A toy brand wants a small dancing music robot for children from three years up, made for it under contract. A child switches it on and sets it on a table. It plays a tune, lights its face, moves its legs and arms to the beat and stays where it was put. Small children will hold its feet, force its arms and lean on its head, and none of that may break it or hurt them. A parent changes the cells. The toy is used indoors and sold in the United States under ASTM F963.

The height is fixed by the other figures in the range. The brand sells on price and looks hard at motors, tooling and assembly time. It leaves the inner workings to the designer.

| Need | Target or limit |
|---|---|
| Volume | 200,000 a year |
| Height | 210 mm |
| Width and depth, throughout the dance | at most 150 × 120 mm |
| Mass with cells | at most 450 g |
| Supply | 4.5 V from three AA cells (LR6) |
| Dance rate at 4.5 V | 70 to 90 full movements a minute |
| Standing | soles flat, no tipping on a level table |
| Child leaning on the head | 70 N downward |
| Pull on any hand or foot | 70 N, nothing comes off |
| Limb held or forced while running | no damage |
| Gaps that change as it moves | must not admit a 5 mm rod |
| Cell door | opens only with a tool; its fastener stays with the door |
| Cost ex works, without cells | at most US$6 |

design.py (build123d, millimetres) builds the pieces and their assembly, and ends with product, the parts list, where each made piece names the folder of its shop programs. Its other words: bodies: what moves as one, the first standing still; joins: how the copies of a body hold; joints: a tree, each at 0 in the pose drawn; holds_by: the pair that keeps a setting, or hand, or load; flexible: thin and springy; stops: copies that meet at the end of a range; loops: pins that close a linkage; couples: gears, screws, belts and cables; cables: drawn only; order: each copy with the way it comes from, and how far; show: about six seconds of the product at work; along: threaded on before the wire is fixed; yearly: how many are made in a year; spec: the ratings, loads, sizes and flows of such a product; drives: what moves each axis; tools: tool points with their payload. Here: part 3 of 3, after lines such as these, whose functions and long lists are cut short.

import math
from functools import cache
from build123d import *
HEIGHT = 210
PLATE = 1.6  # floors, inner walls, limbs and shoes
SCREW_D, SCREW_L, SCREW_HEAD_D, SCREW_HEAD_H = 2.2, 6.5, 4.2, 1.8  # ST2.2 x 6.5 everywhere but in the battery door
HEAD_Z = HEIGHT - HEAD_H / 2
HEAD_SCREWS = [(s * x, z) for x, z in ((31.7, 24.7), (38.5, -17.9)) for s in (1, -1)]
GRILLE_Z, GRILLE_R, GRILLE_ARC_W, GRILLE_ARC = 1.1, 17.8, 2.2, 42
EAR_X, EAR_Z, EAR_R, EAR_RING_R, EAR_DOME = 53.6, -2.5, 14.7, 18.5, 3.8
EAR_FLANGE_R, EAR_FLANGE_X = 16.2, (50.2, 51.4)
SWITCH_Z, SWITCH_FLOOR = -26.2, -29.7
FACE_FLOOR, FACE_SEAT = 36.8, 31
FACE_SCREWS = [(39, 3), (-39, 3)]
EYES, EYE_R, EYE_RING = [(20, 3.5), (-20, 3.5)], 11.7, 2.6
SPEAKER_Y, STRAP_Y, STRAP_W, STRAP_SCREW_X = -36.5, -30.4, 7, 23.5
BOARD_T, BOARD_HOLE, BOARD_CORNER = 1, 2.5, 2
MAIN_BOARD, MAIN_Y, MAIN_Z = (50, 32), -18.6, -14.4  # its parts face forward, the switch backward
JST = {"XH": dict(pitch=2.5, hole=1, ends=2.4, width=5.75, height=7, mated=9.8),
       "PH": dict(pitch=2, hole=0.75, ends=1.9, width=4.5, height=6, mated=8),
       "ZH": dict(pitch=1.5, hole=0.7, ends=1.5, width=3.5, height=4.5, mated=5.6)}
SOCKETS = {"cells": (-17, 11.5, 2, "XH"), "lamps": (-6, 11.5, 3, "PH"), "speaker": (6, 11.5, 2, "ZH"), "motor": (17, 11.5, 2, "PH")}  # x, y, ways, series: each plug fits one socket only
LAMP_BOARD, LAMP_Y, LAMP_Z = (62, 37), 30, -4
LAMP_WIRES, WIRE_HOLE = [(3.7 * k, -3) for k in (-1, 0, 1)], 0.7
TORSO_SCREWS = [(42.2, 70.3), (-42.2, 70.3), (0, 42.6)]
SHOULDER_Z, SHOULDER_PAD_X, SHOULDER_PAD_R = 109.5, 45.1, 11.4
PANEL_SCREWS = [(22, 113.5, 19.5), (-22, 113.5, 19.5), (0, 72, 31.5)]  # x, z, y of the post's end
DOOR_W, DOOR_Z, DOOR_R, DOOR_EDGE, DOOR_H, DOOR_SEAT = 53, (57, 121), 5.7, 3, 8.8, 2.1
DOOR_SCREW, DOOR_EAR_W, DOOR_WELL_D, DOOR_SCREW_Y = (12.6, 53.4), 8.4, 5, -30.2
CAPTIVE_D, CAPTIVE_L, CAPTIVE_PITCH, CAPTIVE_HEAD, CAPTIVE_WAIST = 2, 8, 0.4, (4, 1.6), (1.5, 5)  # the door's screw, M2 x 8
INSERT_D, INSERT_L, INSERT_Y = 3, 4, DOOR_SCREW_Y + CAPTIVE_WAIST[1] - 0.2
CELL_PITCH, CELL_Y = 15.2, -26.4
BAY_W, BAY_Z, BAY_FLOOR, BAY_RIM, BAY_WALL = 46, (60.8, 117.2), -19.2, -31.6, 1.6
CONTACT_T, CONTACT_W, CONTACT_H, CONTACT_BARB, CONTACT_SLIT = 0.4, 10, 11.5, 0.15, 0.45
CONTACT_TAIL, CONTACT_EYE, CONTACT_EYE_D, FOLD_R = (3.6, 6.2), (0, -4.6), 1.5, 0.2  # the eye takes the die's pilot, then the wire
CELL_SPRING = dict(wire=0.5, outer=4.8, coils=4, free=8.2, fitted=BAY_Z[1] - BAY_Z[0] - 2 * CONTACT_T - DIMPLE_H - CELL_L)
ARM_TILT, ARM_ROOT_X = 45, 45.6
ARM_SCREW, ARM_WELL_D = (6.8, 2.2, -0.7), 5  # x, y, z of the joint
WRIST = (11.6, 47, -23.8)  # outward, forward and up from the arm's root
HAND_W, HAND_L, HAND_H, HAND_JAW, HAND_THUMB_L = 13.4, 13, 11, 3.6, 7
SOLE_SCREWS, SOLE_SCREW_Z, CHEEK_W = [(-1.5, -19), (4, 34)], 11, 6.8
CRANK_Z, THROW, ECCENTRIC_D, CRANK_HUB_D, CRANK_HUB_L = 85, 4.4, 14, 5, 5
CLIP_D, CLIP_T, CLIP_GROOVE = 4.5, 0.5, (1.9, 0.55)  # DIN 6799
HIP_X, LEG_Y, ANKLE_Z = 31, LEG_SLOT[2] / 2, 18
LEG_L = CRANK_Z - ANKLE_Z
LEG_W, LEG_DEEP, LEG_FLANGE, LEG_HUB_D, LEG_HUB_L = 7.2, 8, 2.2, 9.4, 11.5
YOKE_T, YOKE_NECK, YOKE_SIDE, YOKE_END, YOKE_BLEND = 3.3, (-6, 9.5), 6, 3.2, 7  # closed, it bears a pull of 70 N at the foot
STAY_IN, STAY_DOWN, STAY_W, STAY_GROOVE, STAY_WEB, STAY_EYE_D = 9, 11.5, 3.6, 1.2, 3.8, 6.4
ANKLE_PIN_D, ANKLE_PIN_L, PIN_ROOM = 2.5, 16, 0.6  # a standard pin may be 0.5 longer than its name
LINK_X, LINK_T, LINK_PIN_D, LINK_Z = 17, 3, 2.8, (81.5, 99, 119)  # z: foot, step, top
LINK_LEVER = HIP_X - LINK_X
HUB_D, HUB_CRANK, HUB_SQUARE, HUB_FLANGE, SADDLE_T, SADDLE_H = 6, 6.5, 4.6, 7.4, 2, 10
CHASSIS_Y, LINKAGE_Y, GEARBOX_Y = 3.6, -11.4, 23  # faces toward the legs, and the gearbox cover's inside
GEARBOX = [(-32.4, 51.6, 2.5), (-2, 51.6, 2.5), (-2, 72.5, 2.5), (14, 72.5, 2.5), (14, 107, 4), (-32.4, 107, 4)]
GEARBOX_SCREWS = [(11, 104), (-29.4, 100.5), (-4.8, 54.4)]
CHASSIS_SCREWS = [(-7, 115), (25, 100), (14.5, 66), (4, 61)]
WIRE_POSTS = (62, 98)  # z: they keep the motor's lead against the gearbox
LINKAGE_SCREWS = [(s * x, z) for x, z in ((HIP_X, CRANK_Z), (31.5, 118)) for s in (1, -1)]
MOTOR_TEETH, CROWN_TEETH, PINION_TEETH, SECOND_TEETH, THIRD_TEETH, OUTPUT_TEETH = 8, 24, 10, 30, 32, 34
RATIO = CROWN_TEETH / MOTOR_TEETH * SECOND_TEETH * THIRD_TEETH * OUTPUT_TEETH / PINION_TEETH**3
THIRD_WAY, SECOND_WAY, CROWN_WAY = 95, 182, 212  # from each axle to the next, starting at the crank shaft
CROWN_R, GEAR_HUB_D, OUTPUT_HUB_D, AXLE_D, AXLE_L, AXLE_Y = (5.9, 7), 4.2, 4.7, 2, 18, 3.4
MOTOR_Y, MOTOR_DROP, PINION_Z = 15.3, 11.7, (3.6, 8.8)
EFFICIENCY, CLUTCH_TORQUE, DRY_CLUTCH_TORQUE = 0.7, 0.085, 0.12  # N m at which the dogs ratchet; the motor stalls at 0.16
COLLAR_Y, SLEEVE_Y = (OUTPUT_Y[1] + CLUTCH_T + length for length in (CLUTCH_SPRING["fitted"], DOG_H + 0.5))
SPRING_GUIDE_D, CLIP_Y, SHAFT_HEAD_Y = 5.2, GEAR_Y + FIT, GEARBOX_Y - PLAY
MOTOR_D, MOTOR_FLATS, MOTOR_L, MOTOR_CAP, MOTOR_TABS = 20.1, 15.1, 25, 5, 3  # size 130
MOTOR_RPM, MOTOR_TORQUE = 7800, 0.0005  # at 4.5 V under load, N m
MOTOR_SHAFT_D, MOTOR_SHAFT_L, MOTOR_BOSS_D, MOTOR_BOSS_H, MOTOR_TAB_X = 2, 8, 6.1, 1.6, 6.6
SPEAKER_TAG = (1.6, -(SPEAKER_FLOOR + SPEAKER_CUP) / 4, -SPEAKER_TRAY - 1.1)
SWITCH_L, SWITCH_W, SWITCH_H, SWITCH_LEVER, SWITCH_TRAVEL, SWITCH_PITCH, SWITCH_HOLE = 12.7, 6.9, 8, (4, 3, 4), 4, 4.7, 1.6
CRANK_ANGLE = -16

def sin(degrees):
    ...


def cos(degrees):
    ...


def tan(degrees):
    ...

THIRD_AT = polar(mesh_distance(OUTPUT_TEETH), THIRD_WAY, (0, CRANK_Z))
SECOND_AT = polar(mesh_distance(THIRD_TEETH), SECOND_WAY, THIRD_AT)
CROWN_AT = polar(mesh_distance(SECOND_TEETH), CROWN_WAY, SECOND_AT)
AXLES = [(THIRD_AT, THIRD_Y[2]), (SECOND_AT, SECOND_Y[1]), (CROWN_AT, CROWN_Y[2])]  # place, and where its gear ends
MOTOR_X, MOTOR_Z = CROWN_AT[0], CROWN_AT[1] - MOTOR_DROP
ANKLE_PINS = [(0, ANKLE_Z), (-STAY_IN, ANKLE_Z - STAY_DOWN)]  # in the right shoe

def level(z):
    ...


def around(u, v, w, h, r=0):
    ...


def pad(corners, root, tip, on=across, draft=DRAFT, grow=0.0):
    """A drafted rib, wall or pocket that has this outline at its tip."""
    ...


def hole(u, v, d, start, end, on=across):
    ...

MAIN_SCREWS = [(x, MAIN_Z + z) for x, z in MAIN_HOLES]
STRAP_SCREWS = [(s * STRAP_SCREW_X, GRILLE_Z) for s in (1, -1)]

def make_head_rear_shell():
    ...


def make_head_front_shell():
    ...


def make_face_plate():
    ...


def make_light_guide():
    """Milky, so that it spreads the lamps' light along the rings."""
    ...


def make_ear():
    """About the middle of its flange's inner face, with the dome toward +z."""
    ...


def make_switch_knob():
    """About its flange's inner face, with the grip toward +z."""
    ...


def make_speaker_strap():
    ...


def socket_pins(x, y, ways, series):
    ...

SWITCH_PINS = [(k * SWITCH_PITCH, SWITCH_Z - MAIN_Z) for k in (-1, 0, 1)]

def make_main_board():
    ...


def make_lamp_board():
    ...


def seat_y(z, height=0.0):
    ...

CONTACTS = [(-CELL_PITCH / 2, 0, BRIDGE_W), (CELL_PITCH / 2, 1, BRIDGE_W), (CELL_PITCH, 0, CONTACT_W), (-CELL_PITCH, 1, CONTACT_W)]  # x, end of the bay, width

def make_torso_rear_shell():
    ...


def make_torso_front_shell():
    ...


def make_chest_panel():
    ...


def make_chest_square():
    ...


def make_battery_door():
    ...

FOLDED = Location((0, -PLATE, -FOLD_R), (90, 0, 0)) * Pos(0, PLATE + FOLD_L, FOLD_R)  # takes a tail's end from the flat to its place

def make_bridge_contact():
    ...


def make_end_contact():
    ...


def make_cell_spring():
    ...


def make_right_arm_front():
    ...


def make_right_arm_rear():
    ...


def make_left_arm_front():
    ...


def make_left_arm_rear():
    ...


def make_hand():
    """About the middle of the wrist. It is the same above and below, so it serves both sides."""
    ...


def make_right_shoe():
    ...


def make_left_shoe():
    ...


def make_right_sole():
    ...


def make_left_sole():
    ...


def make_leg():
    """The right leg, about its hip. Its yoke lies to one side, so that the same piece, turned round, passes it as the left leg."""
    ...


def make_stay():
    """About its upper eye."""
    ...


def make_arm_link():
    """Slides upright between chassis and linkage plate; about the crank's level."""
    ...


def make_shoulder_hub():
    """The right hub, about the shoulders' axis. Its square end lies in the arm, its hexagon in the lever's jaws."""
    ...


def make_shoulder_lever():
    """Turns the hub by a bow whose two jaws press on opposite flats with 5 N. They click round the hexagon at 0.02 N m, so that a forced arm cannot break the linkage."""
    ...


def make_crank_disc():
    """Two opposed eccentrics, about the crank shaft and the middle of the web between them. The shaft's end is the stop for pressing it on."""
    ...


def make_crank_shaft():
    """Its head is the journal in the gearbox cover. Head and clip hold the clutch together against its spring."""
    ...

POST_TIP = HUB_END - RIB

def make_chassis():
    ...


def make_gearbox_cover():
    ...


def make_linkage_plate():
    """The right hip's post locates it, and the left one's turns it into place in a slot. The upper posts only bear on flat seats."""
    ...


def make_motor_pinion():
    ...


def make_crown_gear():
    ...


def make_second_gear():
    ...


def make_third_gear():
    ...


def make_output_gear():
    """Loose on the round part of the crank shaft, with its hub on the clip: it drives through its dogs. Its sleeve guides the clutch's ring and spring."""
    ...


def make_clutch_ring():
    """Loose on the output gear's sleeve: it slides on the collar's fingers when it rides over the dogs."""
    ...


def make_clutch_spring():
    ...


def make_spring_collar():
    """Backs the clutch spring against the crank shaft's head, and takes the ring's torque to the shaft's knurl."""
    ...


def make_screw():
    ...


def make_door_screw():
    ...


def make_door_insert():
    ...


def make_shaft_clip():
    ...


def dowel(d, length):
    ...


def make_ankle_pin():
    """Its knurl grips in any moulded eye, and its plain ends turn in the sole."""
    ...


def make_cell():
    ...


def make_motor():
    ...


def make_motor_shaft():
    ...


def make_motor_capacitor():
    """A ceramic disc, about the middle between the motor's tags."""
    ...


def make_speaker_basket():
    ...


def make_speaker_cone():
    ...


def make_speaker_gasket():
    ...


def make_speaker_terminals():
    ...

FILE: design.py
def make_switch_body():
    lever_w, lever_h, _ = SWITCH_LEVER
    with BuildPart() as body:
        add([pad(around(0, 0, SWITCH_L - 0.4, SWITCH_W - 0.4), 0, 0.8, level, 0), pad(around(0, 0, SWITCH_L, SWITCH_W), 0.8, SWITCH_H, level, 0)])
        add(pad(around(0, 0, lever_w + SWITCH_TRAVEL + 0.2, lever_h + 0.2), SWITCH_H - 1, SWITCH_H, level, 0), mode=Mode.SUBTRACT)
        add([pad(around(x, 0, 1.2, 0.4), 0, -3.2, level, 0) for x, _ in SWITCH_PINS])
    return body.part


def make_switch_lever():
    lever_w, lever_h, lever_l = SWITCH_LEVER
    with BuildPart() as lever:
        add(pad(around(-SWITCH_TRAVEL / 2, 0, lever_w, lever_h), SWITCH_H - 0.95, SWITCH_H + lever_l, level, 0))
    return lever.part


def plug_body(ways, series, grow, start, end):
    """The housing of a JST plug, with the key on one side."""
    size = JST[series]
    length, width = size["pitch"] * ways + size["ends"] - 1.2, size["width"]
    return [pad(around(0, 0, length, width - 1.3), start, end, level, 0, grow), pad(around(0, width / 2 - 0.7, length / 2, 1.4), start + 1, end, level, 0, grow)]


def board_socket(ways, series):
    size = JST[series]
    with BuildPart() as header:
        add(pad(around(0, 0, size["pitch"] * ways + size["ends"], size["width"]), 0, size["height"], level, 0))
        add(plug_body(ways, series, -0.02, 1.5, size["height"]), mode=Mode.SUBTRACT)
        add([hole(x, y, size["hole"] - 0.2, 1, -3.4, level) for x, y in socket_pins(0, 0, ways, series)])
    return header.part


def plug(ways, series):
    size = JST[series]
    with BuildPart() as housing:
        add(plug_body(ways, series, 0, 1.5, size["mated"]))
        add(pad(around(0, 0, size["pitch"] * ways + size["ends"] - 0.1, size["width"] - 1.3), size["mated"] - 1, size["mated"], level, 0))
    return housing.part



SWING = math.degrees(math.atan2(-THROW * sin(CRANK_ANGLE), HIP_X - THROW * cos(CRANK_ANGLE)))
LIFT = LINK_LEVER * tan(SWING)
ARM_ANGLE = math.degrees(math.asin(LIFT / HUB_CRANK))
MOST_SWING = math.degrees(math.asin(THROW / HIP_X))
MOST_LIFT = LINK_LEVER * tan(MOST_SWING)
MOST_ARM = math.degrees(math.asin(MOST_LIFT / HUB_CRANK))


def meshed(angle, teeth, way):
    """The angle of a pinion that lies this way from a wheel at that angle."""
    return way + 180 + 180 / PINION_TEETH - (angle - way) * teeth / PINION_TEETH

THIRD_ANGLE = meshed(CRANK_ANGLE, OUTPUT_TEETH, THIRD_WAY)
SECOND_ANGLE = meshed(THIRD_ANGLE, THIRD_TEETH, SECOND_WAY)
CROWN_ANGLE = meshed(SECOND_ANGLE, SECOND_TEETH, CROWN_WAY)
MOTOR_ANGLE = 270 + (CROWN_ANGLE - 270) * CROWN_TEETH / MOTOR_TEETH


def pivot(x, z, angle=0.0, y=0.0):
    return Location((x, y, z), (0, -angle, 0))


def from_rear(x, y, z):
    """Places a screw that is driven from behind; its own z points backward."""
    return Location((x, y, z), (90, 0, 0))


def from_front(x, y, z):
    return Location(Plane((x, y, z), x_dir=(-1, 0, 0), z_dir=(0, 1, 0)))


def in_bay(x, end):
    """Places a contact against the lower (0) or upper (1) end of the bay."""
    return Location(Plane((x, BAY_FLOOR, BAY_Z[end]), x_dir=(2 * end - 1, 0, 0), z_dir=(0, 0, 1 - 2 * end)))


def at(location, x=0.0, y=0.0, z=0.0):
    return list((location * Pos(x, y, z)).position)


HEAD = Pos(0, 0, HEAD_Z)
MAIN = from_front(0, MAIN_Y, HEAD_Z + MAIN_Z)
HEADER = {lead: MAIN * Pos(x, y, BOARD_T) for lead, (x, y, _, _) in SOCKETS.items()}
LAMP = from_front(0, LAMP_Y - BOARD_T, HEAD_Z + LAMP_Z)
SWITCH = from_rear(0, MAIN_Y, HEAD_Z + SWITCH_Z)
SPEAKER = from_rear(0, SPEAKER_Y, HEAD_Z + GRILLE_Z)
MOTOR = Pos(MOTOR_X, MOTOR_Y, MOTOR_Z)
CRANK = pivot(0, CRANK_Z, CRANK_ANGLE)
TURNED_ROUND, TURNED_OVER = Rot(0, 0, 180), Rot(0, 180, 0)
SIDES = {"right": 1, "left": -1}
HIP = {s: pivot(s * HIP_X, CRANK_Z, SWING, LEG_Y) for s in (1, -1)}
STAY = {s: pivot(s * (HIP_X - STAY_IN), CRANK_Z - STAY_DOWN, SWING, LEG_Y) for s in (1, -1)}
SHOE = {s: Pos(s * HIP_X + LEG_L * sin(SWING), LEG_Y, LEG_L * (1 - cos(SWING))) for s in (1, -1)}
LINK = {s: Pos(s * LINK_X, 0, CRANK_Z - s * LIFT) for s in (1, -1)}
SHOULDER = {s: Location((0, 0, SHOULDER_Z), (s * ARM_ANGLE, 0, 0)) for s in (1, -1)}
ARM = {s: SHOULDER[s] * Location((s * ARM_ROOT_X, 0, 0), (-ARM_TILT, 0, 0)) for s in (1, -1)}
SPRING_SEATS = [(0, 0), (CELL_PITCH, 1), (-CELL_PITCH, 1)]  # x and end of the bay, for each cell's minus

if __name__ == "__main__":
    screw, ear, hand, leg, stay, link = make_screw(), make_ear(), make_hand(), make_leg(), make_stay(), make_arm_link()
    hub, lever = make_shoulder_hub(), make_shoulder_lever()
    bridge, end_contact, cell_spring, cell = make_bridge_contact(), make_end_contact(), make_cell_spring(), make_cell()
    axle, ankle_pin = dowel(AXLE_D, AXLE_L), make_ankle_pin()
    assembly = Compound(children=[
        HEAD * make_head_rear_shell(),  # Head rear shell-1
        HEAD * make_head_front_shell(),  # Head front shell-1
        HEAD * make_face_plate(),  # Face plate-1
        HEAD * make_light_guide(),  # Light guide-1
        *[Location((s * EAR_FLANGE_X[0], 0, HEAD_Z + EAR_Z), (0, s * 90, 0)) * ear for s in (1, -1)],  # Ear
        *[from_rear(x, -PLATE, HEAD_Z + z) * screw for x, z in HEAD_SCREWS],  # Head screw
        *[from_rear(x, FACE_SEAT - PLATE, HEAD_Z + z) * screw for x, z in FACE_SCREWS],  # Face screw
        LAMP * make_lamp_board(),  # Lamp board-1
        *[from_rear(x, LAMP_Y - BOARD_T, HEAD_Z + z) * screw for x, z in EYES],  # Lamp board screw
        SPEAKER * make_speaker_basket(),  # Speaker basket-1
        SPEAKER * make_speaker_cone(),  # Speaker cone-1
        SPEAKER * make_speaker_gasket(),  # Speaker gasket-1
        SPEAKER * make_speaker_terminals(),  # Speaker terminals-1
        HEAD * make_speaker_strap(),  # Speaker strap-1
        *[from_front(x, STRAP_Y + PLATE, HEAD_Z + z) * screw for x, z in STRAP_SCREWS],  # Strap screw
        MAIN * make_main_board(),  # Main board-1
        HEADER["cells"] * board_socket(*SOCKETS["cells"][2:]),  # Cell socket-1
        HEADER["cells"] * plug(*SOCKETS["cells"][2:]),  # Cell plug-1
        HEADER["lamps"] * board_socket(*SOCKETS["lamps"][2:]),  # Three-way socket-1
        HEADER["lamps"] * plug(*SOCKETS["lamps"][2:]),  # Three-way plug-1
        HEADER["speaker"] * board_socket(*SOCKETS["speaker"][2:]),  # Speaker socket-1
        HEADER["speaker"] * plug(*SOCKETS["speaker"][2:]),  # Speaker plug-1
        HEADER["motor"] * board_socket(*SOCKETS["motor"][2:]),  # Two-way socket-1
        HEADER["motor"] * plug(*SOCKETS["motor"][2:]),  # Two-way plug-1
        *[from_front(x, MAIN_Y + BOARD_T, HEAD_Z + z) * screw for x, z in MAIN_SCREWS],  # Main board screw
        SWITCH * make_switch_body(),  # Switch body-1
        SWITCH * make_switch_lever(),  # Switch lever-1
        SWITCH * Pos(-SWITCH_TRAVEL / 2, 0, SWITCH_H + 0.2) * make_switch_knob(),  # Switch knob-1
        Pos() * make_torso_rear_shell(),  # Torso rear shell-1
        Pos() * make_torso_front_shell(),  # Torso front shell-1
        Pos() * make_chest_panel(),  # Chest panel-1
        Pos() * make_chest_square(),  # Chest square-1
        *[from_rear(x, -PLATE, z) * screw for x, z in TORSO_SCREWS],  # Torso screw
        *[from_rear(x, y - PLATE, z) * screw for x, z, y in PANEL_SCREWS],  # Panel screw
        Pos() * make_battery_door(),  # Battery door-1
        from_rear(DOOR_SCREW[0], DOOR_SCREW_Y, DOOR_SCREW[1]) * make_door_screw(),  # Door screw-1
        from_rear(DOOR_SCREW[0], INSERT_Y, DOOR_SCREW[1]) * make_door_insert(),  # Door insert-1
        *[in_bay(x, end) * bridge for x, end, _ in CONTACTS[:2]],  # Bridge contact
        *[in_bay(x, end) * end_contact for x, end, _ in CONTACTS[2:]],  # End contact
        *[in_bay(x, end) * Pos(0, BAY_FLOOR - CELL_Y, CONTACT_T) * cell_spring for x, end in SPRING_SEATS],  # Cell spring
        *[in_bay(x, end) * Pos(0, BAY_FLOOR - CELL_Y, CONTACT_T + CELL_SPRING["fitted"]) * cell for x, end in SPRING_SEATS],  # Cell
        Pos() * make_chassis(),  # Chassis-1
        Pos() * make_gearbox_cover(),  # Gearbox cover-1
        Pos() * make_linkage_plate(),  # Linkage plate-1
        *[from_rear(x, CHASSIS_Y, z) * screw for x, z in GEARBOX_SCREWS],  # Gearbox screw
        *[from_rear(x, CHASSIS_Y, z) * screw for x, z in CHASSIS_SCREWS],  # Chassis screw
        *[from_rear(x, POST_TIP - PLATE, z) * screw for x, z in LINKAGE_SCREWS],  # Linkage screw
        MOTOR * make_motor(),  # Motor-1
        MOTOR * make_motor_shaft(),  # Motor shaft-1
        MOTOR * Pos(0, 0, 0.6 - MOTOR_L - MOTOR_TABS) * make_motor_capacitor(),  # Motor capacitor-1
        MOTOR * Rot(0, 0, MOTOR_ANGLE) * make_motor_pinion(),  # Motor pinion-1
        *[from_front(x, AXLE_Y, z) * axle for (x, z), _ in AXLES],  # Axle
        pivot(*CROWN_AT, CROWN_ANGLE) * make_crown_gear(),  # Crown gear-1
        pivot(*SECOND_AT, SECOND_ANGLE) * make_second_gear(),  # Second gear-1
        pivot(*THIRD_AT, THIRD_ANGLE) * make_third_gear(),  # Third gear-1
        CRANK * make_output_gear(),  # Output gear-1
        CRANK * make_clutch_ring(),  # Clutch ring-1
        CRANK * from_rear(0, COLLAR_Y, 0) * make_clutch_spring(),  # Clutch spring-1
        CRANK * make_spring_collar(),  # Spring collar-1
        CRANK * make_crank_shaft(),  # Crank shaft-1
        CRANK * from_front(0, CLIP_Y, 0) * make_shaft_clip(),  # Shaft clip-1
        CRANK * Pos(0, LEG_Y, 0) * make_crank_disc(),  # Crank disc-1
        HIP[1] * leg,  # Leg-1
        HIP[-1] * TURNED_ROUND * leg,  # Leg-2
        *[STAY[s] * stay for s in (1, -1)],  # Stay
        *[SHOE[s] * from_rear(s * x, ANKLE_PIN_L / 2, z) * ankle_pin for s in (1, -1) for x, z in ANKLE_PINS],  # Ankle pin
        SHOE[1] * make_right_shoe(),  # Right shoe-1
        SHOE[1] * make_right_sole(),  # Right sole-1
        SHOE[-1] * make_left_shoe(),  # Left shoe-1
        SHOE[-1] * make_left_sole(),  # Left sole-1
        *[SHOE[s] * Pos(s * x, y, SOLE_SCREW_Z - PLATE) * TURNED_OVER * screw for s in (1, -1) for x, y in SOLE_SCREWS],  # Sole screw
        *[LINK[s] * link for s in (1, -1)],  # Arm link
        SHOULDER[1] * hub,  # Shoulder hub-1
        SHOULDER[-1] * TURNED_OVER * hub,  # Shoulder hub-2
        SHOULDER[1] * lever,  # Shoulder lever-1
        SHOULDER[-1] * TURNED_OVER * lever,  # Shoulder lever-2
        ARM[1] * make_right_arm_front(),  # Right arm front-1
        ARM[1] * make_right_arm_rear(),  # Right arm rear-1
        ARM[-1] * make_left_arm_front(),  # Left arm front-1
        ARM[-1] * make_left_arm_rear(),  # Left arm rear-1
        *[ARM[s] * Pos(s * ARM_SCREW[0], ARM_SCREW[1], ARM_SCREW[2] - PLATE) * TURNED_OVER * screw for s in (1, -1)],  # Arm screw
        SHOULDER[1] * Pos(ARM_ROOT_X + WRIST[0], *WRIST[1:]) * hand,  # Hand-1
        SHOULDER[-1] * Pos(-ARM_ROOT_X - WRIST[0], *WRIST[1:]) * TURNED_OVER * hand,  # Hand-2
    ])


# The product

WHITE, GREY, NATURAL = "#f2f2f4 plastic", "#8e9896 plastic", "#ece8dc plastic"
X, Y, Z, FRONT, REAR = [1, 0, 0], [0, -1, 0], [0, 0, 1], [0, 1, 0], [0, -1, 0]
MOTOR_NAME, SPEAKER_NAME = "small brushed DC motor 130, 6 V, 12500 rpm, knurled shaft", "small loudspeaker 36 x 5.5, 8 ohm, 0.5 W"
SWITCH_NAME = "slide switch SPDT, 12.7 x 6.9, 4 mm travel, lever 4"
HEADERS, PLUGS = ([f"{name} {part}-1" for name in ("Cell", "Three-way", "Speaker", "Two-way")] for part in ("socket", "plug"))
SCREWS = {"Head screw": 4, "Face screw": 2, "Lamp board screw": 2, "Strap screw": 2, "Main board screw": 2, "Torso screw": 3, "Panel screw": 3,
          "Gearbox screw": 3, "Chassis screw": 4, "Linkage screw": 4, "Sole screw": 4, "Arm screw": 2}


def made(material, finish, *names, **more):
    return {name: {"folder": name.lower().replace(" ", "_"), "material": material, "finish": finish, **more} for name in names}


def copies(name, count=None):
    return [f"{name}-{k + 1}" for k in range(count or SCREWS[name])]


def put(names, way, travel=40, **more):
    return {"put": [names] if isinstance(names, str) else names, "from": list(way), "travel": travel, **more}


def hinge(name, on, moves, location, axis, most=None, now=0.0):
    swing = {"range": [round(-most - now, 2), round(most - now, 2)]} if most else {}
    return {"name": name, "type": "hinge", "on": on, "moves": moves, "at": at(location), "axis": axis, **swing}


def foot_group(side, k):
    """Stay and leg go through the shoe one after the other. It is slid up while each one's pin is pressed in, which then keeps it there."""
    shoe, sole, up = f"{side.title()} shoe-1", f"{side.title()} sole-1", [-sin(SWING), 0, cos(SWING)]
    lifted = {shoe: [24 * v for v in up]}
    return {"group": f"{side} leg", "steps": [{"put": [shoe]}, put(f"Stay-{k}", up), put(f"Ankle pin-{2 * k}", REAR, 20, aside=lifted), put(f"Leg-{k}", up), put(f"Ankle pin-{2 * k - 1}", REAR, 20, aside=lifted),
                                              put(sole, [0, 0, -1], 25), put([f"Sole screw-{2 * k - 1}", f"Sole screw-{2 * k}"], [0, 0, -1], 20)]}


def arm_group(side, k):
    s, front, rear = SIDES[side], f"{side.title()} arm front-1", f"{side.title()} arm rear-1"
    open_way = [0, -sin(ARM_TILT - s * ARM_ANGLE), -cos(ARM_TILT - s * ARM_ANGLE)]
    return {"group": f"{side} arm", "steps": [{"put": [front]}, put(f"Hand-{k}", [0, sin(s * ARM_ANGLE), -cos(s * ARM_ANGLE)], 20), put(f"Shoulder hub-{k}", open_way, 20),
                                              put(rear, open_way, 30), put(f"Arm screw-{k}", open_way, 25), put(f"Shoulder lever-{k}", [-s, 0, 0], 10)]}


def wire(colour, *points):
    """A 26 AWG wire on the torso or in the head, led smoothly through its points."""
    ways = [Vector(*points[min(k + 1, len(points) - 1)]) - Vector(*points[max(k - 1, 0)]) for k in range(len(points))]
    return {"d": 1.1, "finish": f"{colour} plastic", "through": [["torso", list(point), list(way.normalized())] for point, way in zip(points, ways)]}


def into_plug(name, pin):
    """The last points of a wire: it comes from above and turns into its plug."""
    (x, y), top = socket_pins(*SOCKETS[name])[pin], BOARD_T + JST[SOCKETS[name][-1]]["mated"]
    return [at(MAIN, x, y + up, top + out) for out, up in ((7, 5), (5.5, 1.5), (2, 0), (0, 0))]


def looped(name, pin):
    """A loop under the crown, long enough to part the head's shells with the plug in, and the way into the plug."""
    x, _, z = into_plug(name, pin)[-1]
    return [(x, 8, z + 10), (x, 8, z + 22), (x, 3, z + 27), (x, -2, z + 22), *into_plug(name, pin)]


def leads():
    plug_z, tag_z = at(MAIN, *SOCKETS["cells"][:2])[2], MOTOR_Z - MOTOR_L - MOTOR_TABS
    plus, minus = (at(in_bay(x, end) * FOLDED, *CONTACT_EYE, CONTACT_T) for x, end, _ in CONTACTS[2:])
    wires = [wire("red", plus, (plus[0], -15.6, 62), (plus[0], -15.4, 70), (14, -15.4, 100), (9, -14.5, 116), (8, -8, 128), (15, 5, 150), *looped("cells", 0)),
             wire("black", minus, (-11, -15, 119.8), (-4, -12, 121), (3, -7, 129), (12.5, 5, 150), *looped("cells", 1))]
    for pin, (colour, s) in enumerate((("yellow", 1), ("green", -1))):
        x, y, beside_box = MOTOR_X + s * MOTOR_TAB_X, MOTOR_Y - 2 + s, GEARBOX[0][0] - 0.85
        down = [(x - 0.2, MOTOR_Y + s, tag_z - 1.5), (x - 1.5, MOTOR_Y + 2 * s, tag_z - 4.2), (x - 4.4, MOTOR_Y + 2.8 * s, tag_z - 5.3)]
        under = [*down, (-29, y + 1.5, tag_z - 5.3)] if s > 0 else down
        wires.append(wire(colour, (x, MOTOR_Y + s * 0.5, tag_z), *under, (beside_box - 0.2, y, tag_z - 3.8), (beside_box - 1.2, y, tag_z), *((beside_box, y, z) for z in (56, *WIRE_POSTS, 106)), (-28, y - 3, 116), (-21, y - 8, 128),
                          (-17 + s, 7, 150), *looped("motor", pin)))
    for pin, (colour, s) in enumerate((("white", -1), ("grey", 1))):
        tag = at(SPEAKER, s * SPEAKER_TAG[0], SPEAKER_TAG[1], SPEAKER_TAG[2] - 0.2)
        wires.append(wire(colour, tag, (tag[0], -27, tag[2] + 1), (s - 3, -23.5, plug_z), (s - 6, -21, plug_z + 8), (s - 6, -12, plug_z + 13), (s - 6, -4, plug_z + 10), *into_plug("speaker", pin)))
    for pin, (colour, (x, y)) in enumerate(zip(("blue", "orange", "violet"), LAMP_WIRES)):
        wires.append(wire(colour, at(LAMP, x, y), at(LAMP, x, y, -3), (1 - x, 8, plug_z + 1), *looped("lamps", pin)))
    return wires


SLOT_WAY, YOKE_Y = [cos(SWING), 0, sin(SWING)], (LEG_DEEP - YOKE_T) / 2
BODIES = {
    "right shoe": ["Right shoe-1", "Right sole-1", "Sole screw-1", "Sole screw-2"],
    "left shoe": ["Left shoe-1", "Left sole-1", "Sole screw-3", "Sole screw-4"],
    "right leg": ["Leg-1", "Ankle pin-1"], "right stay": ["Stay-1", "Ankle pin-2"], "left leg": ["Leg-2", "Ankle pin-3"], "left stay": ["Stay-2", "Ankle pin-4"],
    "right link": ["Arm link-1"], "left link": ["Arm link-2"],
    "right arm": ["Shoulder hub-1", "Shoulder lever-1", "Right arm front-1", "Right arm rear-1", "Arm screw-1", "Hand-1"],
    "left arm": ["Shoulder hub-2", "Shoulder lever-2", "Left arm front-1", "Left arm rear-1", "Arm screw-2", "Hand-2"],
    "crank": ["Crank shaft-1", "Shaft clip-1", "Crank disc-1", "Output gear-1", "Clutch ring-1", "Clutch spring-1", "Spring collar-1"],
    "third gear": ["Third gear-1"], "second gear": ["Second gear-1"], "crown gear": ["Crown gear-1"], "rotor": ["Motor shaft-1", "Motor pinion-1"],
    "slider": ["Switch lever-1", "Switch knob-1"],
    "torso": ["Torso rear shell-1", "Torso front shell-1", "Chest panel-1", "Chest square-1", "Battery door-1", "Door screw-1", "Door insert-1", "Chassis-1", "Gearbox cover-1", "Linkage plate-1", "Motor-1",
              "Motor capacitor-1", *copies("Axle", 3), *copies("Bridge contact", 2), *copies("End contact", 2), *copies("Cell spring", 3), *copies("Cell", 3),
              "Head rear shell-1", "Head front shell-1", "Face plate-1", "Light guide-1", *copies("Ear", 2), "Lamp board-1", "Main board-1", "Switch body-1",
              "Speaker basket-1", "Speaker cone-1", "Speaker gasket-1", "Speaker terminals-1", "Speaker strap-1", *HEADERS, *PLUGS,
              *(copy for name in SCREWS if name not in ("Sole screw", "Arm screw") for copy in copies(name))],
}

product = {
    "name": "Dance Robot",
    "yearly": 200000,
    "pieces": {
        **made("ABS", WHITE, "Head rear shell", "Head front shell", "Torso rear shell", "Torso front shell", "Right arm front", "Right arm rear", "Left arm front", "Left arm rear",
               "Right shoe", "Left shoe", "Right sole", "Left sole", "Speaker strap", "Chassis", "Gearbox cover", "Linkage plate"),
        **made("ABS", GREY, "Ear", "Switch knob", "Chest panel", "Battery door", "Hand"),
        **made("ABS", "#fbfbf8 plastic", "Chest square"),
        **made("ABS", "#101214 plastic", "Face plate"),
        **made("ABS", "#3f86e8 plastic", "Light guide"),
        **made("acetal (POM)", NATURAL, "Motor pinion", "Crown gear", "Second gear", "Third gear", "Output gear", "Clutch ring", "Spring collar", "Crank disc", "Arm link", "Shoulder hub"),
        **made("acetal (POM)", WHITE, "Leg", "Stay"),
        **made("acetal (POM)", NATURAL, "Shoulder lever", flexible=True),  # its jaws spring
        **made("cold-heading steel C10C", "steel", "Crank shaft"),
        **made("steel DC01", "nickel", "Bridge contact", "End contact", set=True),
        **made("spring steel", "nickel", "Cell spring"),
        **made("spring steel", "steel", "Clutch spring"),
        **made("FR4", "green", "Main board", "Lamp board"),
        **{name: {"bought": f"TAPPING {SCREW_D}x{SCREW_L}"} for name in SCREWS},
        "Door screw": {"bought": f"captive pan head screw M{CAPTIVE_D} x {CAPTIVE_L}, waisted", "material": "steel", "finish": "zinc steel", "grams": 0.26,
                       "threads": [{"male": True, "d": CAPTIVE_D, "pitch": CAPTIVE_PITCH, "from": [0, 0, -CAPTIVE_WAIST[1]], "to": [0, 0, -CAPTIVE_L]}]},
        "Door insert": {"bought": f"INSERT M{CAPTIVE_D}x{INSERT_L}"},
        "Shaft clip": {"bought": f"DIN6799 {CLIP_GROOVE[0]}"},
        "Axle": {"bought": f"ISO2338 {AXLE_D}x{AXLE_L}"},
        "Ankle pin": {"bought": f"steel pin {ANKLE_PIN_D} x {ANKLE_PIN_L}, knurled in the middle", "material": "steel", "finish": "steel", "grams": 0.61},
        "Cell": {"bought": "CELL AA", "grams": 23},  # alkaline
        "Motor": {"bought": MOTOR_NAME, "material": "steel", "finish": "zinc steel", "grams": 16.6},
        "Motor shaft": {"bought": MOTOR_NAME, "material": "steel", "finish": "steel", "grams": 0.27},
        "Motor capacitor": {"bought": "ceramic disc capacitor 100 nF 50 V", "material": "ceramic", "finish": "#c98a3a plastic", "grams": 0.1},
        "Speaker basket": {"bought": SPEAKER_NAME, "material": "zinc steel", "finish": "zinc steel", "grams": 8.5},
        "Speaker cone": {"bought": SPEAKER_NAME, "material": "paper or polyester film", "finish": "black", "grams": 0.26, "flexible": True},
        "Speaker gasket": {"bought": SPEAKER_NAME, "material": "grey board", "finish": "grey", "grams": 0.15},
        "Speaker terminals": {"bought": SPEAKER_NAME, "material": "epoxy board with solder pads", "finish": "green", "grams": 0.06},
        "Switch body": {"bought": SWITCH_NAME, "material": "zinc steel", "finish": "blackened steel", "grams": 1.54},
        "Switch lever": {"bought": SWITCH_NAME, "material": "pom", "finish": "black plastic", "grams": 0.3},
        "Two-way socket": {"bought": "JST PH header B2B-PH-K, 2 A", "material": "PA66 with tinned brass pins", "finish": NATURAL, "grams": 0.12},
        "Three-way socket": {"bought": "JST PH header B3B-PH-K, 2 A", "material": "PA66 with tinned brass pins", "finish": NATURAL, "grams": 0.17},
        "Cell socket": {"bought": "JST XH header B2B-XH-A, 3 A", "material": "PA66 with tinned brass pins", "finish": NATURAL, "grams": 0.25},
        "Speaker socket": {"bought": "JST ZH header B2B-ZR, 1 A", "material": "PA66 with tinned brass pins", "finish": NATURAL, "grams": 0.07},
        "Cell plug": {"bought": "JST XH plug XHP-2, 3 A", "material": "PA66 with crimped contacts", "finish": NATURAL, "grams": 0.22},
        "Speaker plug": {"bought": "JST ZH plug ZHR-2, 1 A", "material": "PA66 with crimped contacts", "finish": NATURAL, "grams": 0.04},
        "Two-way plug": {"bought": "JST PH plug PHR-2, 2 A", "material": "PA66 with crimped contacts", "finish": NATURAL, "grams": 0.1},
        "Three-way plug": {"bought": "JST PH plug PHR-3, 2 A", "material": "PA66 with crimped contacts", "finish": NATURAL, "grams": 0.15},
    },
    "bodies": BODIES,
    "joins": [
        *([hub_, "Crank shaft-1", "press"] for hub_ in ("Crank disc-1", "Spring collar-1")),
        *([axle_, "Chassis-1", "press"] for axle_ in copies("Axle", 3)),
        *([pin, link_, "press"] for pin, link_ in zip(copies("Ankle pin", 4), ("Leg-1", "Stay-1", "Leg-2", "Stay-2"))),
        # Each arm's screw clamps its halves, and solvent cement on the wrist's pegs bonds them.
        ["Face plate-1", "Light guide-1", "overmould"], ["Door insert-1", "Torso rear shell-1", "press"],
        ["Motor pinion-1", "Motor shaft-1", "press"], ["Motor capacitor-1", "Motor-1", "solder"], ["Switch knob-1", "Switch lever-1", "press"],
        *([f"Shoulder lever-{k}", f"Shoulder hub-{k}", "clamp"] for k in (1, 2)),
        *([plate, "Torso rear shell-1", "press"] for plate in copies("Bridge contact", 2) + copies("End contact", 2)),  # by their barbs; the folded tails lock them
        *([spring, plate, "solder"] for spring, plate in zip(copies("Cell spring", 3), ("Bridge contact-1", "Bridge contact-2", "End contact-2"))),
        *([part, "Main board-1", "solder"] for part in ("Switch body-1", *HEADERS)),
        *([*pair, "press"] for pair in zip(PLUGS, HEADERS)),  # held by contact springs and a friction lock
        ["Battery door-1", "Torso rear shell-1", "snap"],
    ],
    "joints": [
        hinge("right ankle", "right shoe", "right leg", SHOE[1] * Pos(0, 0, ANKLE_Z), Y, MOST_SWING, SWING),
        hinge("right hip", "right leg", "torso", HIP[1], FRONT, MOST_SWING, SWING),
        hinge("left hip", "torso", "left leg", HIP[-1], Y, MOST_SWING, SWING),
        hinge("left ankle", "left leg", "left shoe", SHOE[-1] * Pos(0, 0, ANKLE_Z), FRONT, MOST_SWING, SWING),
        *(hinge(f"{side} stay", "torso", f"{side} stay", STAY[s], Y, MOST_SWING, SWING) for side, s in SIDES.items()),
        *({"name": f"{side} link", "type": "slide", "on": "torso", "moves": f"{side} link", "at": at(LINK[s], 0, LINKAGE_Y / 2, SHOULDER_Z - CRANK_Z), "axis": Z,
           "range": [round(s * LIFT - MOST_LIFT, 2), round(s * LIFT + MOST_LIFT, 2)]} for side, s in SIDES.items()),
        *(hinge(f"{side} shoulder", "torso", f"{side} arm", SHOULDER[s] * Pos(s * SHOULDER_PAD_X, 0, 0), X, MOST_ARM, s * ARM_ANGLE) for side, s in SIDES.items()),
        hinge("crank", "torso", "crank", CRANK, Y),
        *(hinge(name, "torso", name, pivot(*place, 0, y), Y) for name, (place, y) in zip(("third gear", "second gear", "crown gear"), AXLES)),
        hinge("rotor", "torso", "rotor", MOTOR, Z),
        {"name": "switch", "type": "slide", "on": "torso", "moves": "slider", "at": at(SWITCH, 0, 0, SWITCH_H), "axis": X, "range": [0, SWITCH_TRAVEL], "holds_by": ["Switch lever-1", "Switch body-1"]},
    ],
    "stops": [{"joint": "switch", "at": end, "between": ["Switch lever-1", "Switch body-1"]} for end in (0, SWITCH_TRAVEL)],
    "loops": [
        *({"between": [f"{side} leg", "crank"], "type": "slot", "at": at(CRANK, s * THROW, LEG_Y + s * YOKE_Y), "axis": Y, "along": SLOT_WAY} for side, s in SIDES.items()),
        *({"between": [f"{side} stay", f"{side} shoe"], "at": at(STAY[s], 0, 0, -LEG_L), "axis": Y} for side, s in SIDES.items()),
        *({"between": [f"{side} leg", f"{side} link"], "type": "slot", "at": at(LINK[s], 0, LEG_Y + s * YOKE_Y), "axis": Y, "along": SLOT_WAY} for side, s in SIDES.items()),
        *({"between": [f"{side} link", f"{side} arm"], "type": "slot", "at": at(SHOULDER[s], s * LINK_X, -HUB_CRANK), "axis": X, "along": FRONT} for side, s in SIDES.items()),
    ],

    "couples": [
        {"follows": "third gear", "drive": "crank", "ratio": -OUTPUT_TEETH / PINION_TEETH, "between": ["Third gear-1", "Output gear-1"]},
        {"follows": "second gear", "drive": "third gear", "ratio": -THIRD_TEETH / PINION_TEETH, "between": ["Second gear-1", "Third gear-1"]},
        {"follows": "crown gear", "drive": "second gear", "ratio": -SECOND_TEETH / PINION_TEETH, "between": ["Crown gear-1", "Second gear-1"]},
        {"follows": "rotor", "drive": "crown gear", "ratio": CROWN_TEETH / MOTOR_TEETH, "between": ["Motor pinion-1", "Crown gear-1"]},
    ],
    # 98:1 from the motor to the crank; the clutch limits the peak
    "drives": [{"joint": "crank", "by": ["Motor-1", "Motor shaft-1"], "rated": round(MOTOR_TORQUE * RATIO * EFFICIENCY, 3), "peak": CLUTCH_TORQUE, "speed": round(MOTOR_RPM / RATIO * 6)}],
    "tools": [{"on": f"Hand-{k}", "at": at(SHOULDER[s], s * (ARM_ROOT_X + WRIST[0]), WRIST[1] + HAND_L / 2, WRIST[2]), "payload_kg": 0} for k, s in ((1, 1), (2, -1))],  # the claws hold nothing
    # One rail: three AA cells, 4.5 V, 0.35 A dancing and 1 A stalled, by the red and black lead to the main board's fuse, polarity guard and switch, which cuts everything.
    # Motor: MOSFET Q1, yellow and green lead. Speaker: transistor Q2, white and grey lead. Eye lamps: transistor Q4, mouth lamp: a chip output; blue, orange and violet lead.
    "cables": leads(),
    "order": [
        {"group": "clutch", "steps": [{"put": ["Crank shaft-1"]}, *(put(part, REAR) for part in ("Spring collar-1", "Clutch spring-1", "Clutch ring-1", "Output gear-1")),
                                      put("Shaft clip-1", [cos(CRANK_ANGLE), 0, sin(CRANK_ANGLE)], 10)]},
        {"group": "motor", "steps": [{"put": ["Motor-1", "Motor shaft-1"]}, put("Motor pinion-1", Z, 10), put("Motor capacitor-1", [0, 0, -1], 10)]},
        {"group": "gearbox", "steps": [
            {"put": ["Chassis-1"]}, put(copies("Axle", 3), FRONT, 10), put("Second gear-1", FRONT, 20), put("Third gear-1", FRONT, 20), put("Crown gear-1", FRONT, 20),
            put("@clutch", FRONT), put("@motor", FRONT, 20), put("Gearbox cover-1", FRONT, 25), put(copies("Gearbox screw"), REAR, 20)]},
        *(foot_group(side, k + 1) for k, side in enumerate(SIDES)),
        # The disc is pressed on while the shaft's head, bare in the gearbox cover, can stand on an anvil. Its web then keeps the right leg on.
        {"group": "drive", "steps": [{"put": ["@gearbox"]}, put("@right leg", REAR, 90), put("Crank disc-1", REAR, 20)]},
        *(arm_group(side, k + 1) for k, side in enumerate(SIDES)),
        *({"group": f"contact {k}", "steps": [{"put": [plate]}, put(f"Cell spring-{k}", [0, 0, 1 - 2 * end], 10)]}
          for k, (plate, (_, end)) in enumerate(zip(("Bridge contact-1", "Bridge contact-2", "End contact-2"), SPRING_SEATS), 1)),
        {"group": "back", "steps": [{"put": ["Torso rear shell-1"]}, *(put(f"@contact {k}", REAR, 20) for k in (1, 2, 3)), put("End contact-1", REAR, 20), put("Door insert-1", REAR, 15)]},
        {"group": "two-shot face", "steps": [{"put": ["Light guide-1"]}, put("Face plate-1", FRONT, 15)]},
        {"group": "face", "steps": [{"put": ["Head front shell-1"]}, put("@two-shot face", FRONT, 15), put(copies("Face screw"), REAR),
                                    put("Lamp board-1", REAR), put(copies("Lamp board screw"), REAR, 25)]},
        {"group": "main board", "steps": [{"put": ["Main board-1"]}, put(HEADERS, FRONT, 10), put(["Switch body-1", "Switch lever-1"], REAR, 10),
                                          put("Switch knob-1", REAR, 10)]},
        {"group": "back of the head", "steps": [
            {"put": ["Head rear shell-1"]}, put(["Speaker basket-1", "Speaker cone-1", "Speaker gasket-1", "Speaker terminals-1"], FRONT, 45), put("Speaker strap-1", FRONT),
            put(copies("Strap screw"), FRONT), put("@main board", FRONT), put(copies("Main board screw"), FRONT, 30), put(PLUGS, FRONT, 20)]},
        {"put": ["Torso front shell-1"]}, put("Chest square-1", FRONT, 15), put("Chest panel-1", FRONT, 20), put(copies("Panel screw"), REAR),
        put("@drive", REAR, 90), put(copies("Chassis screw"), REAR, 20),
        put("@left leg", REAR, 90), put(copies("Arm link", 2), REAR, 20),
        put("@right arm", REAR, 80), put("@left arm", REAR, 80), put("Linkage plate-1", REAR, 20), put(copies("Linkage screw"), REAR, 20),
        put("@back", REAR), put(copies("Torso screw"), REAR),
        put("@face", FRONT, 45), put(copies("Ear", 2), REAR), put("@back of the head", REAR, 45), put(copies("Head screw"), REAR, 50),
        put(copies("Cell", 3), REAR, 20),
        put("Battery door-1", REAR, 20, turn={"at": [0, seat_y(DOOR_Z[1]), DOOR_Z[1]], "axis": X, "angle": -15}), put("Door screw-1", REAR, 15),
    ],
    "show": [{"move": {"switch": SWITCH_TRAVEL}, "seconds": 0.5}, {"light": True, "seconds": 0.5}, {"move": {"crank": 2160}, "seconds": 4.5, "steady": True}],
    "spec": {"size": [134, 103, HEIGHT], "grams": 350, "volts": 4.5,
             "loads": [{"joint": "crank", "newton_metres": DRY_CLUTCH_TORQUE}, {"on": "Head rear shell-1", "newtons": 70, "way": [0, 0, -1], "at": [0, -2, HEIGHT]}]},  # a child leans on it
}
